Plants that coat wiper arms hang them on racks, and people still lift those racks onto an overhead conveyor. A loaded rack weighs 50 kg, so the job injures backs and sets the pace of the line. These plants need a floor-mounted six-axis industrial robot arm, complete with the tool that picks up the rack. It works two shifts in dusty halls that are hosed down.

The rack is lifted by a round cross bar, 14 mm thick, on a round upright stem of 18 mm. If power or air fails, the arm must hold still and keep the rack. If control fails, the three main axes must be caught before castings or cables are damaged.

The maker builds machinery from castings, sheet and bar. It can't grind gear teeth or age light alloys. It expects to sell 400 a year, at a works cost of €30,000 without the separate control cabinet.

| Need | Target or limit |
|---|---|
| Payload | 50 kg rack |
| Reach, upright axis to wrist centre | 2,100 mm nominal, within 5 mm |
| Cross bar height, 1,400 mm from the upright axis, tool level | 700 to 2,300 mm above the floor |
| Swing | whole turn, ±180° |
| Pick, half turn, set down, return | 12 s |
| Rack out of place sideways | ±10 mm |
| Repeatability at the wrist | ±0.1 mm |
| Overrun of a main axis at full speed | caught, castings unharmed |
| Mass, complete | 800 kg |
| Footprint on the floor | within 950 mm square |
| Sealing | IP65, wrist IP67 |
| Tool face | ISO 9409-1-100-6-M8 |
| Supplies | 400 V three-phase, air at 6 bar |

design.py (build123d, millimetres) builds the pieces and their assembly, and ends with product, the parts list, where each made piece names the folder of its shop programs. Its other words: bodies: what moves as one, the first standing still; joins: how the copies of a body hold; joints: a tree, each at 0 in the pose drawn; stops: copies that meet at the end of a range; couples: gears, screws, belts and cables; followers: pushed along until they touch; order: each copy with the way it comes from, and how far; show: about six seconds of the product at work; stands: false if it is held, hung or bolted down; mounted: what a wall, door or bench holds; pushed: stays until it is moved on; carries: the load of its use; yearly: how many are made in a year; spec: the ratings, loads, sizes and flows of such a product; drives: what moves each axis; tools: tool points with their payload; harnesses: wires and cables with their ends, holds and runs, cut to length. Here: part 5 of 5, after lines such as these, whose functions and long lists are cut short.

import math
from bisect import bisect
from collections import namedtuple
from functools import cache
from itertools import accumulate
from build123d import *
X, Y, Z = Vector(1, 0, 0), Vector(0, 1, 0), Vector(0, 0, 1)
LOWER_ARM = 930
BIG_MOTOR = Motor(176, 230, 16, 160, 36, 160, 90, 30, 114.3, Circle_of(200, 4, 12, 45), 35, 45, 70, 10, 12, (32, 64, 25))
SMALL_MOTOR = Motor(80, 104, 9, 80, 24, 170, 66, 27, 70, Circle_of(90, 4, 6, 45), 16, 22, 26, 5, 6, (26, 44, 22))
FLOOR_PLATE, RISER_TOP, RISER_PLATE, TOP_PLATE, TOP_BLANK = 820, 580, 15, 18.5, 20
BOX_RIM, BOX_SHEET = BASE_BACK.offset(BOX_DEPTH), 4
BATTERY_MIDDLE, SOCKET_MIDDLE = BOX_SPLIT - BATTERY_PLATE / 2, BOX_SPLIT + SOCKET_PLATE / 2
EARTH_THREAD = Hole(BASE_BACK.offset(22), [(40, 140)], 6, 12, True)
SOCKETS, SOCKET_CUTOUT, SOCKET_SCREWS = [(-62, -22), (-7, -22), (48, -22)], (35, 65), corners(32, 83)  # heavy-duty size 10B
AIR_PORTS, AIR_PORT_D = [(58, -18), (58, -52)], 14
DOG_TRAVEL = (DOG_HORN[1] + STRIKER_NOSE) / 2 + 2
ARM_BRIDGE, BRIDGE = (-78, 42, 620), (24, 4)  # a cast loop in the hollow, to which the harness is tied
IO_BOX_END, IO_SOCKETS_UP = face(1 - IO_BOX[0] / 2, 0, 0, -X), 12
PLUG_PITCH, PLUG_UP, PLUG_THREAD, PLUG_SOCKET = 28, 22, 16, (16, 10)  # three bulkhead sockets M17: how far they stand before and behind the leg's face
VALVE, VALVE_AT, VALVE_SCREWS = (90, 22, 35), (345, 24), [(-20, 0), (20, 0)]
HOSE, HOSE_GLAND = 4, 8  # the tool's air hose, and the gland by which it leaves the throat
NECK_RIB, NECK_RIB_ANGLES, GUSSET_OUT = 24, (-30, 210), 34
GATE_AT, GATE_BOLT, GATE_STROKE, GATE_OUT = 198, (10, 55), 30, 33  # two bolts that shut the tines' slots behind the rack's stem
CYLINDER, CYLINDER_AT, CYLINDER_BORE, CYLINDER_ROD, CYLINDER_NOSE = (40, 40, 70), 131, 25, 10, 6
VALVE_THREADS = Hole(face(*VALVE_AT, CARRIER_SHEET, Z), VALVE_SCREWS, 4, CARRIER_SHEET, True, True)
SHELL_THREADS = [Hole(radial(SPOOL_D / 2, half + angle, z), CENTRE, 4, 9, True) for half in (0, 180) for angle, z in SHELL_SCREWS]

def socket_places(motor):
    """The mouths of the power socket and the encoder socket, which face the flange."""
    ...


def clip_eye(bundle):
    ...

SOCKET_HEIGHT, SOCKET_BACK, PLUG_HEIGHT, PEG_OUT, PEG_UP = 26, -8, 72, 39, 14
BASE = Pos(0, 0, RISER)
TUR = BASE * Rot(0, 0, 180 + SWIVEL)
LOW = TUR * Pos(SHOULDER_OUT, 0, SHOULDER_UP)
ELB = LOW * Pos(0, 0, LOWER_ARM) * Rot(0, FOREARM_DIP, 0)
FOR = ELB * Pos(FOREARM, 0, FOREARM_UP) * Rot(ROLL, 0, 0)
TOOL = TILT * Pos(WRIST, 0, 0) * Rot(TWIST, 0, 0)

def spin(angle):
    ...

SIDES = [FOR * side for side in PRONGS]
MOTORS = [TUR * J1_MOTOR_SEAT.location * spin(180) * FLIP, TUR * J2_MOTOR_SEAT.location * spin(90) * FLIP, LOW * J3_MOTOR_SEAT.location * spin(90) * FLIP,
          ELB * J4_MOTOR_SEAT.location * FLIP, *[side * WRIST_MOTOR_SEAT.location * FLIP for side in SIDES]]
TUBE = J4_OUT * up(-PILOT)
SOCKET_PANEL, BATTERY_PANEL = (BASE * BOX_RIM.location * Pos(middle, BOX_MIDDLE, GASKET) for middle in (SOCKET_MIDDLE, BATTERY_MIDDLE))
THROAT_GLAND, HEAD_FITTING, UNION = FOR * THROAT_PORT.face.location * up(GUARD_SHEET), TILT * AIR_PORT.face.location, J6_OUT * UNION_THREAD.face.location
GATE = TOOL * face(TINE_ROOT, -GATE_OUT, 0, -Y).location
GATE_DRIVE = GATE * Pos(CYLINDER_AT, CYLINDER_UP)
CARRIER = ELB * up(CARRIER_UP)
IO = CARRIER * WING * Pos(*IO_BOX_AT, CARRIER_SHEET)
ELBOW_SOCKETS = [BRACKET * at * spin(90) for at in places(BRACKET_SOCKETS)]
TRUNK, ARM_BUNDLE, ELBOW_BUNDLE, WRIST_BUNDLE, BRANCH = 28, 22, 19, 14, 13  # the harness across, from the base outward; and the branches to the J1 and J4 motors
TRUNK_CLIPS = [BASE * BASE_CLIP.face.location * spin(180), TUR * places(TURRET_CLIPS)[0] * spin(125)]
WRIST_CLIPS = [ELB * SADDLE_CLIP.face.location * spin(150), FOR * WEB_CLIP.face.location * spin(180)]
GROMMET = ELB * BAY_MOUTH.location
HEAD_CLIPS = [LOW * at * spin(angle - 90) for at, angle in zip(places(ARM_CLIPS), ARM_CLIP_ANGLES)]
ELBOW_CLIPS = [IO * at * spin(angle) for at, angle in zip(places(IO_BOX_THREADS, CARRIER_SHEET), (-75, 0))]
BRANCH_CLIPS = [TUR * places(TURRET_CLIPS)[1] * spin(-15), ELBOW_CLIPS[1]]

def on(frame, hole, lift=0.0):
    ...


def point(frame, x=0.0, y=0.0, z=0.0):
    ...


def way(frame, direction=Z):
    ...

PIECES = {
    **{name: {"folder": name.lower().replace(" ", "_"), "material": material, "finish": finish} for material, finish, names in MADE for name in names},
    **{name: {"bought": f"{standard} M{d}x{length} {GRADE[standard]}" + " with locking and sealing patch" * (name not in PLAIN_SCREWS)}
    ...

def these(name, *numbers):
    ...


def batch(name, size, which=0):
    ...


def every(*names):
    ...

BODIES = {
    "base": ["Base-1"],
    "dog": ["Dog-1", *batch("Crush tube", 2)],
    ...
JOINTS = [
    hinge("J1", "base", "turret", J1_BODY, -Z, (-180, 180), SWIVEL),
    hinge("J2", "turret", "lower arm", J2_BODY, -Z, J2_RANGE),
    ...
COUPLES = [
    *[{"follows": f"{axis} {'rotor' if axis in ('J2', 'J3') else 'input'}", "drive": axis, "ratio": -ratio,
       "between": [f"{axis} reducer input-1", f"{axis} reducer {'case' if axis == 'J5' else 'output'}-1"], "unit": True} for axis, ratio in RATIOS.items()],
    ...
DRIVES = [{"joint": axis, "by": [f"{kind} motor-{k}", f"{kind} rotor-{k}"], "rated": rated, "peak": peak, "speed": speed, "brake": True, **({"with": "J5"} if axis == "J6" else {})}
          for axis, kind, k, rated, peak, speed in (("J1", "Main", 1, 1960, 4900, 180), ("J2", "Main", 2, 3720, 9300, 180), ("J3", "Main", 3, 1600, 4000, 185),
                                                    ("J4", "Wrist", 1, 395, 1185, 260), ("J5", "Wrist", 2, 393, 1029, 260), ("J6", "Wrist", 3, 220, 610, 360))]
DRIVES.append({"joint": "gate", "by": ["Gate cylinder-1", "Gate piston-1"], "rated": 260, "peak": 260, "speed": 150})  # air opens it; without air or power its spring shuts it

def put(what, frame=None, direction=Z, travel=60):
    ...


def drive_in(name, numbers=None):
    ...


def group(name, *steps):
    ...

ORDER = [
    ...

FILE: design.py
    put("Forearm shell-1", TUBE, X, 110), put("Forearm shell-2", TUBE, -X, 110), *[drive_in("Shell screw", [k, k + 1]) for k in range(1, len(SHELL_THREADS), 2)],
    group("carrier", put("Carrier"), put(batch("Rear post", 2) + batch("Front post", 2), CARRIER), put("Valve", CARRIER), drive_in("Valve screw"),
          put("Signal box", IO), put(["Elbow clip-1", "Branch clip-2", "Plug bracket-1"], IO, -Z), drive_in("Signal box screw"),
          put([*batch("Power socket", 2), "Encoder socket-1"], IO, -X, 20), put(batch("Socket nut", 3), IO, X, 20)),
    put("@carrier", CARRIER), drive_in("Carrier screw"),
    put("Box gasket", BASE, X), put("Socket plate", BASE, X), drive_in("Plate screw", range(5, 9)), put(batch("Panel socket", 3), BASE, X), drive_in("Socket screw"),
    group("battery", put("Battery plate"), put(batch("Air fitting", 2), BASE, X), put(batch("Air fitting nut", 2), BASE, -X), put(batch("Board post", 4), BASE, -X),
          put("Battery board", BASE, -X), drive_in("Board screw")),
    put("@battery", BASE, X), drive_in("Plate screw", range(1, 5)), put("Hatch gasket", BASE, -Y), put("Hatch", BASE, -Y), drive_in("Hatch screw"),
    put("Arm cover", LOW, -X), drive_in("Arm cover screw"), put("Plug guard", IO, -X), drive_in("Plug guard screw"),
    group("rear hood", put("Rear hood"), put(batch("Edge strip", 2), CARRIER, -Z)), put("@rear hood", CARRIER, travel=110),
    group("front hood", put("Front hood"), drive_in("Hood side screw"), put("Hood nut", CARRIER, -Y, 20)), put("@front hood", CARRIER, travel=110), drive_in("Hood screw"),
    group("rack fork", put("Tool back"), put("Tool neck", TOOL, -X), put("Tool sole", TOOL, -Z), put("Tool wall", TOOL), put(batch("Tool gusset", 2), TOOL, travel=180),
          *[put(rib, TOOL * Rot(angle, 0, 0), Y) for rib, angle in zip(batch("Neck rib", 2), NECK_RIB_ANGLES)], put("Tool dowel", TOOL, -X)),
    put("@rack fork", TOOL, X), drive_in("Tool screw"),
    put(batch("Low post", 2), TOOL), put("Tine-1", TOOL), put(batch("High post", 2), TOOL), put("Tine-2", TOOL), drive_in("Tine screw"),
    put(every("Gate cylinder", "Gate piston"), GATE, -Z, 100), drive_in("Cylinder screw"),
    group("gate", put("Gate yoke"), put(batch("Gate bolt", 2), GATE, -Z), drive_in("Gate screw")), put("@gate", GATE), drive_in("Yoke screw"), put(batch("Plug hood", 3), BASE, X),
]
JOINS = [
    *[[leg, plate, "weld"] for leg in batch("Riser leg", 4) for plate in ("Floor plate-1", "Riser top-1")],  # MAG fillet welds
    *[[f"Tool {a}", f"Tool {b}", "weld"] for a, b in (("neck-1", "back-1"), ("back-1", "sole-1"), ("wall-1", "sole-1"))],
    *[[gusset, plate, "weld"] for gusset in batch("Tool gusset", 2) for plate in every("Tool back", "Tool sole", "Tool wall")],
    *[[rib, plate, "weld"] for rib in batch("Neck rib", 2) for plate in every("Tool neck", "Tool back")],
    *[[buffer, f"Stop block-{k + 1}", "glue"] for k in (0, 1) for buffer in batch("Stop pad", 2, k)],
    *[[buffer, "Base-1", "glue"] for buffer in batch("Dog pad", 2)],
    *[[buffer, "Dog-1", "glue"] for buffer in batch("Crush tube", 2)],
    *[[pin, holder, "press"] for pin, holder in zip(batch("Main dowel", 7) + batch("Wrist dowel", 6), every(
        "J1 reducer case", "Base", "J2 reducer case", "Lower arm", "J3 reducer case", "Elbow housing", "Riser top",
        "J4 reducer case", "Forearm tube", "J5 reducer case", "J6 reducer case", "Tool flange", "Forearm tube"))],
    *[[strip, "Rear hood-1", "clamp"] for strip in batch("Edge strip", 2)],
    ["J4 sleeve-1", "Forearm tube-1", "glue"], ["J5 bush-1", "Fork-1", "glue"], ["Air pipe-1", "Wrist head-1", "glue"],  # retaining compound, which also seals them
    *[[f"Idler pin-{k}", "Fork-1", "press"] for k in range(1, 7)],
    *[[f"Bearing outer ring-{k}", f"Idler-{k}", "press"] for k in range(1, 7)],  # N7, and retaining compound besides
    *[[outer, "Trunnion-1", "press"] for outer in these("Bearing outer ring", 7, 8)],
    *[[f"Plug hood-{k}", f"Panel socket-{k}", "snap"] for k in (1, 2, 3)],  # the housing's sprung latches, over the hood's pegs
    *[[f"{a}-1", f"{b}-1", "press"] for a, b in (("J1 lip seal", "Turret"), ("J4 lip seal", "Elbow housing"), ("J5 lip seal", "Wrist head"), ("J6 lip seal", "Seal ring"),
                                                ("Ear bearing outer ring", "Wrist head"), ("J1 bearing inner ring", "J1 pinion"), ("J4 bearing inner ring", "J4 pinion"),
                                                ("J5 bearing inner ring", "J5 gear"), ("Foot dowel", "Riser top"), ("Prong dowel", "Fork"), ("Tool dowel", "Tool neck"), ("Bay grommet", "Elbow housing"))],
]

# ---------------------------------------------------------------- wiring
# The cabinet, which is left out, holds the amplifiers, the brake outputs and the two-channel stop circuit that cuts both.
#   motor power  0 to 400 V, three phases from each amplifier. Socket 1, on 40 A contacts: J1 14.4 A, J2 21 A, J3 10 A, at 1.32 N m an ampere.
#                Socket 3: J4 to J6 3.6 A, at 1.1 N m an ampere. Peaks of up to three times that last under a second
#   brakes       24 V from the safety board, each behind a 2 A fuse, socket 3: 1 A on J1 to J3, 0.4 A on J4 to J6; without it the springs hold the axes
#   encoders     5 V 0.15 A and RS-485 from each amplifier, socket 2; supply, battery and data are three twisted pairs under one screen, which has a pin at each end
#   turn count   3.6 V from the battery board, behind diodes and a 50 mA fuse, 0.1 mA an encoder; it joins the encoder cables at socket 2, where the cabinet watches it
#   tool         24 V 1 A behind a 2 A fuse, and a field bus, socket 3, to the signal box on the elbow, which switches the valve
#   air          6 bar to that valve, and from it through J4, round J5 and through J6 to the cylinder of the fork's gate; the second inlet is a spare
# Outside the forearm and the connector box every power run lies in a polyurethane sleeve, which is wide and greased where it crosses an axis, so that the cables slide in it.
# J2's turn is spread over 1.25 m, from the turret's deck to the tie high in the lower arm. Through J4 the wires are fine, loose and greased: they take
# 470 degrees a metre, and bear 570 and more. All are clamped with their axis in the middle of its range.
# The wrist's harness parts from the arm's on a bracket under the signal box: a 630 V power pair with leading earth for each motor, and a signal pair for both encoders.

MOTOR_WIRES = [("6", 14.4, 1), ("6", 21, 1), ("2.5", 10, 1), *[("0.75", 3.6, 0.4)] * 3]  # mm2, amps, brake amps
ENCODER_CORES = [("J{}_5V", "red 0.25 mm2", 0.15), ("J{}_0V", "black 0.25 mm2", 0.15), ("BAT{}", "orange", 0.001), ("GND", "white", 0.001),
                 ("J{}_D+", "green", 0.05), ("J{}_D-", "yellow", 0.05), ("J{}_SCREEN", "grey", 0)]
VALVE_FRAME = CARRIER * VALVE_THREADS.face.location


def led(frame, *points):
    return [point(frame, *p) for p in points]


def clipped(name, number, clips, bundle):
    return {"by": f"{name}-{number}", "at": point(clips[number - 1], *clip_eye(bundle)), "along": way(clips[number - 1], X)}


def sleeved(*runs):
    return [{"via": via, "cover": "sleeve"} for via in runs]


def motor_ends(*numbers):
    ends = {}
    for n in numbers:
        frame = MOTORS[n - 1]
        motor, copy, power = (BIG_MOTOR, f"Main motor-{n}", {"by": "M23 6", "amps": 30, "mm2": 6}) if n < 4 else (SMALL_MOTOR, f"Wrist motor-{n - 3}", {"by": "M17 6"})
        for kind, plug, at in zip("PE", (power, {"by": "M12 8"}), socket_places(motor)):
            ends[f"{kind}{n}"] = {"on": copy, **plug, "at": point(frame, *at), "out": way(frame), "row": way(frame, X), "keyed": f"marked J{n}, and by length"}
    return ends


def motor_wires(n, phases, brake, to):
    """phases, brake, to: an end, and how many of its pins come before."""
    size, amps, brake_amps = MOTOR_WIRES[n - 1]
    cores = [*[(net, f"{size} mm2 flex {colour} 600 V", amps) for net, colour in zip("UVW", ("brown", "black", "grey"))], ("PE", f"{size} mm2 flex green-yellow", 0),
             ("BRAKE+", "AWG22 PTFE red 600 V", brake_amps), ("BRAKE-", "AWG22 PTFE blue 600 V", brake_amps)]
    starts = [f"{end}.{before + pin + 1}" for (end, before), count in ((phases, 4), (brake, 2)) for pin in range(count)]
    return [[f"J{n}_{net}", start, f"{to[0]}.{to[1] + pin}", wire, load] for pin, ((net, wire, load), start) in enumerate(zip(cores, starts), 1)]


def encoder_cable(n, start, to):
    return {"kind": "7x0.14 screened twisted pair robot cable", "d": 4.6, "from": start[0], "to": to[0],
            "cores": [[net.format(n), str(start[1] + pin), str(to[1] + pin), colour, amps] for pin, (net, colour, amps) in enumerate(ENCODER_CORES, 1)]}


def fine_encoder_line(n, before):
    """Through J4 an encoder has four loose wires and one thin screened pair: the wires, and the cable."""
    cores = [(net.format(n), before + pin, pin, colour.split()[0], amps) for pin, (net, colour, amps) in enumerate(ENCODER_CORES, 1)]
    return ([[net, f"encoders.{start}", f"E{n}.{end}", f"AWG24 PTFE {colour}", amps] for net, start, end, colour, amps in cores[:4]],
            {"kind": "3x0.08 screened twisted pair robot cable", "d": 3.5, "from": "encoders", "to": f"E{n}",
             "cores": [[net, str(start), str(end), colour, amps] for net, start, end, colour, amps in cores[4:]]})


WRIST_ENCODERS = [fine_encoder_line(5, 0), fine_encoder_line(6, len(ENCODER_CORES))]


def socket_end(number, outside=False):
    frame, names = SOCKET_PANEL * Pos(*SOCKETS[number - 1], BOX_SHEET), [f"Plug hood-{number}", f"Panel socket-{number}"]
    poles, amps = ((13, 40), (42, 10), (30, 16))[number - 1]
    return {"on": names[outside], "drawn": names[not outside], "by": f"heavy-duty {poles}", "amps": amps, "out": way(frame, Z if outside else -Z),
            "at": point(frame, 0, 12, SOCKET_HEIGHT + PLUG_HEIGHT) if outside else point(frame, z=SOCKET_BACK), "keyed": "coding pins", "fitted_in_place": True}


ELBOW_PLUGS = {"J5": ("Power socket-1", "M17 6"), "J6": ("Power socket-2", "M17 6"), "encoders": ("Encoder socket-1", "M17 17")}


def elbow_plugs(other):
    """The arm's harness ends in the bracket's sockets, and the wrist's in the plugs that are screwed onto them."""
    return {name: {"by": plug, "mates": f"{other}.{name}", "at": point(frame, z=PLUG_SOCKET[0]), "row": way(frame, Y), "keyed": f"coded inserts, marked {name}",
                   **({"on": socket, "out": way(frame)} if other == "Arm" else {"on": "Plug bracket-1", "drawn": socket, "out": way(frame, -Z), "fitted_in_place": True})}
            for (name, (socket, plug)), frame in zip(ELBOW_PLUGS.items(), ELBOW_SOCKETS)}


AIR_INLET = BATTERY_PANEL * Pos(*AIR_PORTS[0], BOX_SHEET)
HARNESSES = [
    {"name": "Arm", "after": "Panel socket-1",
     "ends": {"power": socket_end(1), "signal": socket_end(2), "tool": socket_end(3), **motor_ends(1, 2, 3, 4), **elbow_plugs("Wrist"),
              "cells": {"board": "Battery board-1", "ref": "J1"},
              "earth": {"on": "Earth screw-1", "by": "ring M6", "at": point(on(BASE, EARTH_THREAD, 0.7)[0]), "out": [0, 0, -1], "row": [1, 0, 0], "after": "Earth screw-1"},
              "air": {"on": "Air fitting-1", "by": "fitting", "at": point(AIR_INLET, z=-10), "out": [-1, 0, 0]},
              "valve": {"on": "Valve-1", "by": "fitting", "at": point(VALVE_FRAME, -VALVE[0] / 2, 0, 8), "out": way(ELB, -X)},
              "box": {"on": "Signal box-1", "by": "M12 5", "at": point(IO, IO_BOX_END.origin.X, -4, IO_SOCKETS_UP), "out": way(IO, -X), "row": way(IO, Y)}},
     "holds": {"fan": {"at": point(BASE, 205, 0, 40), "along": way(BASE * spin(25), X)},
               "base": clipped("Trunk clip", 1, TRUNK_CLIPS, TRUNK),
               "deck": clipped("Trunk clip", 2, TRUNK_CLIPS, TRUNK),
               "tower": {"at": point(TUR, 138, -30, 256), "along": way(TUR, Y)},
               "pedestal": clipped("Branch clip", 1, BRANCH_CLIPS, BRANCH),
               "recess": {"at": point(TUR, 190, 172, 298), "along": [0, 0, 1]},
               "high tie": {"tie": "Lower arm-1", "at": point(LOW * Pos(ARM_BRIDGE), sum(BRIDGE) + ARM_BUNDLE / 2), "along": way(LOW)},
               "nape": clipped("Arm clip", 1, HEAD_CLIPS, ARM_BUNDLE),
               "crown": clipped("Arm clip", 2, HEAD_CLIPS, ARM_BUNDLE),
               "wing": clipped("Elbow clip", 1, ELBOW_CLIPS, ELBOW_BUNDLE),
               "tail": clipped("Branch clip", 2, BRANCH_CLIPS, BRANCH)},
     "runs": [["power", 115, "fan"], ["signal", 150, *led(BASE, (255, 55, 52)), "fan"], {"via": ["tool", 210, *led(BASE, (252, 120, 58), (248, 45, 40)), "fan"], "cover": "ties"},
              ["air", 280, *led(BASE, (266, -65, 92), (256, -108, 88), (256, -100, 46), (256, -30, 50)), "fan"], ["earth", 125, *led(BASE, (250, 25, 95)), "power"],
              *sleeved(
                  ["cells", 325, *led(BASE, (250, -160, 110), (245, -140, 50), (255, -25, 36)), "fan"],
                  ["fan", 275, *led(BASE, (130, -50, 36), (75, -125, 35)), "base"],
                  ["base", 700, *led(BASE, (-90, -115, 30), (-135, -30, 22), (-110, 35, 18), (-55, 30, 22), (0, 0, 85)), *led(TUR, (-15, 12, 170), (5, -3, 242)), "deck"],  # a slack turn takes J1's twist
                  ["deck", 190, *led(TUR, (105, -118, 255), (145, -88, 256)), "tower"],
                  ["tower", 252, *led(TUR, (80, 30, 262), (0, 34, 260)), "pedestal"],
                  ["pedestal", 275, *led(TUR, (-150, 55, 262), (-165, 125, 330)), "P1"], ["pedestal", 300, *led(TUR, (-145, 55, 255), (-160, 105, 340)), "E1"],
                  ["tower", 245, *led(TUR, (150, 70, 252), (180, 150, 260)), "recess"],
                  ["recess", 105, *led(TUR, (200, 185, 335)), "P2"], ["recess", 130, *led(TUR, (195, 190, 338)), "E2"],
                  ["deck", 1250, *led(TUR, (85, -150, 258), (85, -245, 300), (125, -310, 380), (190, -275, 435)), *led(LOW, (0, -195, 0), (0, -85, 60), (-15, -45, 350)), "high tie"],
                  ["high tie", 420, *led(LOW, (-50, 58, 690), (-110, 75, 745), (-150, 140, 820)), "nape"],
                  ["nape", 200, *led(LOW, (-96, 178, LOWER_ARM + 96)), "crown"],
                  ["crown", 515, *led(LOW, (90, 190, 1025), (135, 195, 920), (90, 190, 810), (25, 190, 800)), "P3"],
                  ["crown", 750, *led(LOW, (95, 200, 1025), (145, 205, 900), (100, 200, 740), (10, 190, 705), (-30, 205, 790)), "E3"],
                  ["crown", 685, *led(ELB, (70, 180, 105), (150, 195, 15), (270, 205, 15), (335, 190, 140)), "wing"],
                  ["wing", 230, *led(IO, (60, -10, -18), (-20, -22, -15)), "tail"],
                  *[["wing", length, *led(IO, (60, 0, -22)), name] for name, length in zip(ELBOW_PLUGS, (185, 190, 200))],
                  ["tail", 175, "P4"], ["tail", 185, "E4"]),
              ["tail", 235, *led(ELB, (30, 115, 310), (20, 120, 360)), "box"],
              ["tail", 520, *led(ELB, (20, 100, 325), (-10, 60, 355), (60, 24, 356), (170, 24, 355)), "valve"]],
     "wires": [["PE", "power.13", "earth.1", "6 mm2 flex green-yellow"],
               *[wire for n in range(1, 7) for wire in motor_wires(n, ("power", 4 * n - 4) if n < 4 else ("tool", 4 * n + 1), ("tool", 2 * n + 3),
                                                                   (f"P{n}", 0) if n < 5 else (f"J{n}", 0))],
               *[[net, f"cells.{2 * n - 1 + k}", f"signal.{7 * n - 4 + k}", f"AWG26 PTFE {colour}", 0.001]
                 for n in range(1, 7) for k, (net, colour) in enumerate(((f"BAT{n}", "orange"), ("GND", "white")))]],
     "cables": [*[encoder_cable(n, ("signal", 7 * (n - 1)), (f"E{n}", 0) if n < 5 else ("encoders", 7 * (n - 5))) for n in range(1, 7)],
                {"kind": "5x0.25 screened twisted pair robot cable", "d": 4.5, "from": "tool", "to": "box",
                 "cores": [["+24V", "1", "1", "brown", 1], ["BUS_A", "2", "2", "white", 0.05], ["0V", "3", "3", "blue", 1], ["BUS_B", "4", "4", "black", 0.05], ["SCREEN", "5", "5", "grey", 0]]},
                {"kind": "black PU hose 6x4", "d": 6, "from": "air", "to": "valve"}]},
    {"name": "Wrist", "after": "Panel socket-1",
     "ends": {**elbow_plugs("Arm"), **motor_ends(5, 6),
              "valve": {"on": "Valve-1", "by": "fitting", "at": point(VALVE_FRAME, -VALVE[0] / 2, 0, 20), "out": way(ELB, -X)},
              "head": {"on": "Head fitting-1", "by": "fitting", "at": point(HEAD_FITTING, z=16), "out": way(HEAD_FITTING), "fitted_in_place": True}},
     "holds": {"saddle": clipped("Wrist clip", 1, WRIST_CLIPS, WRIST_BUNDLE),
               "bay": {"by": "Bay grommet-1", "at": point(GROMMET, z=-4), "along": way(GROMMET)},
               "web": clipped("Wrist clip", 2, WRIST_CLIPS, WRIST_BUNDLE),
               "throat": {"by": "Wrist gland-1", "at": point(THROAT_GLAND, z=4), "along": way(THROAT_GLAND)}},
     "runs": [*sleeved(*[[name, length, "saddle"] for name, length in zip(ELBOW_PLUGS, (155, 140, 125))],
                       ["saddle", 235, *led(ELB, (-45, 92, 186), (-90, 42, 192)), "bay"],
                       *[["web", length, *led(side, (-232, -15, 12), (-240, y, 28)), f"{kind}{n}"] for n, side in zip((5, 6), SIDES) for kind, y, length in (("P", -55, 140), ("E", -38, 220))]),
              ["bay", 770, *led(ELB, (100, 0, 190), (300, 0, 190), (560, 0, 190)), "web"],
              ["valve", 525, *led(ELB, (170, 24, 367), (70, 24, 367), (40, 75, 345), (85, 110, 270), (70, 100, 232)), "saddle"], ["web", 80, "throat"],
              ["throat", 345, *led(FOR, (-140, 40, 5), (-135, 75, 30), (-105, 40, 45), (-130, -30, 35), (-125, -55, 8)), "head"]],
     "wires": [wire for n in (5, 6) for wire in motor_wires(n, (f"J{n}", 0), (f"J{n}", 4), (f"P{n}", 0))] + [wire for wires, _ in WRIST_ENCODERS for wire in wires],
     "cables": [*[pair for _, pair in WRIST_ENCODERS], {"kind": "black PU hose 4x2.5", "d": HOSE, "from": "valve", "to": "head"}]},
    {"name": "Gate hose", "after": "Tine screw-1",
     "ends": {"union": {"on": "Air union-1", "by": "fitting", "at": point(UNION, z=20), "out": way(UNION), "after": "Air union-1"},
              "cylinder": {"on": "Gate cylinder-1", "by": "fitting", "at": point(GATE_DRIVE, -CYLINDER[0] / 2, 0, -68), "out": way(TOOL, -X)}},
     "runs": [["union", 355, *led(TOOL, (105, 3, 0), (190, 18, 6), (250, 32, 14)), "cylinder"]], "cables": [{"kind": "black PU hose 4x2.5", "d": HOSE, "from": "union", "to": "cylinder"}]},
    {"name": "Valve lead", "after": "Panel socket-1",
     "ends": {"box": {"on": "Signal box-1", "by": "M12 4", "at": point(IO, IO_BOX_END.origin.X, -48, IO_SOCKETS_UP), "out": way(IO, -X), "row": way(IO, Y)},
              "coil": {"on": "Valve-1", "by": "lead", "at": point(VALVE_FRAME, -VALVE[0] / 2, 0, 30), "out": way(ELB, -X), "row": way(ELB, Y)}},
     "runs": [{"via": ["box", 345, *led(ELB, (40, 60, 378), (90, 24, 375), (170, 24, 375)), "coil"], "cover": "sleeve"}],
     "wires": [["VALVE", "box.4", "coil.1", "AWG24 black", 0.05], ["0V", "box.3", "coil.2", "AWG24 blue", 0.05]]},  # an A-coded port switches pin 4
    *[{"name": f"{name} cable", "ends": {"plug": socket_end(k, True), "cabinet": {"by": "open", "at": [120, y, RISER_PLATE + d / 2 + 1], "out": [1, 0, 0]}},
       "runs": [["plug", 715, [500, SOCKET_MIDDLE + SOCKETS[k - 1][0], 250], [440, y + 40, 80], [290, y, 30], "cabinet"]],
       "cables": [{"kind": f"ready-made {name.lower()} cable", "d": d, "from": "plug", "to": "cabinet"}]}
      for k, name, d, y in ((1, "Motor", 22, -35), (2, "Encoder", 18, 5), (3, "Tool", 18, 45))],
    {"name": "Air supply", "ends": {"inlet": {"on": "Air fitting-1", "by": "fitting", "at": point(AIR_INLET, z=22), "out": [1, 0, 0]},
                                    "mains": {"by": "open", "at": [120, -70, RISER_PLATE + 4], "out": [1, 0, 0]}},
     "runs": [["inlet", 495, [375, -50, 295], [300, -60, 200], [220, -68, 60], "mains"]], "cables": [{"kind": "blue PU hose 6x4", "d": 6, "from": "inlet", "to": "mains"}]},
]

product = {
    "name": "Six-axis handling robot, 50 kg at 2,100 mm, on a riser, with a rack fork",
    "yearly": 400,
    "pieces": PIECES,
    "bodies": BODIES,
    "joins": JOINS,
    "joints": JOINTS,
    "stops": [*[{"joint": "gate", "at": at, "between": ["Gate piston-1", "Gate cylinder-1"]} for at in (0, GATE_STROKE)],
              *[{"joint": "dog", "at": side * DOG_TRAVEL, "between": [f"Crush tube-{k}", f"Dog pad-{k}"]} for k, side in ((1, -1), (2, 1))]],
    "followers": [{"joint": "dog", "between": ["Dog-1", "Striker-1"], "pushed": True}],
    "couples": COUPLES,
    "drives": DRIVES,
    "tools": [{"on": "Tool flange-1", "at": point(TOOL), "payload_kg": 50}],
    "carries": [{"on": ["Tine-2"], "newtons": 490}],  # with the fork's and the head's weight, 350 N m on J4 and J5
    "harnesses": HARNESSES,
    "order": ORDER,
    "show": [  # with its gate open it dips under a rack's cross bar, shuts the gate, lifts the rack, swings it to the overhead conveyor, lets it go and comes back
        {"move": {"J2": 14, "J3": 10, "J4": -8, "J6": 8, "gate": GATE_STROKE}, "seconds": 1},
        {"move": {"gate": 0}, "seconds": 0.3},
        {"move": {"J2": -18, "J3": 8, "J4": -55, "J5": 8, "J6": 52}, "seconds": 1.2},
        {"move": {"J1": -185, "J2": 12, "J3": 55, "J4": -108, "J5": 8, "J6": 110}, "seconds": 4},
        {"move": {"J2": 24, "J3": 62, "J5": 3}, "seconds": 0.8},
        {"move": {"gate": GATE_STROKE}, "seconds": 0.3},
        {"move": {"J1": 0, "J2": 0, "J3": 0, "J4": 0, "J5": 0, "J6": 0}, "seconds": 2},
        {"move": {"gate": 0}, "seconds": 0.3},
    ],
    "stands": False,
    "mounted": ["Floor plate-1"],
    "spec": {"grams": 555000 + 159000 + 12000,
             "mates": [["Tool flange-1", "PCD 100"]],
             "flows": [{"of": "air", "bar": 6, "in": point(AIR_INLET, z=20), "out": point(AIR_INLET, z=-8), "bore": 3},  # hoses join these two passages, the valve and the cylinder
                       {"of": "air", "bar": 6, "in": point(HEAD_FITTING, z=14), "out": point(UNION, z=18), "bore": 1.5}]},
}
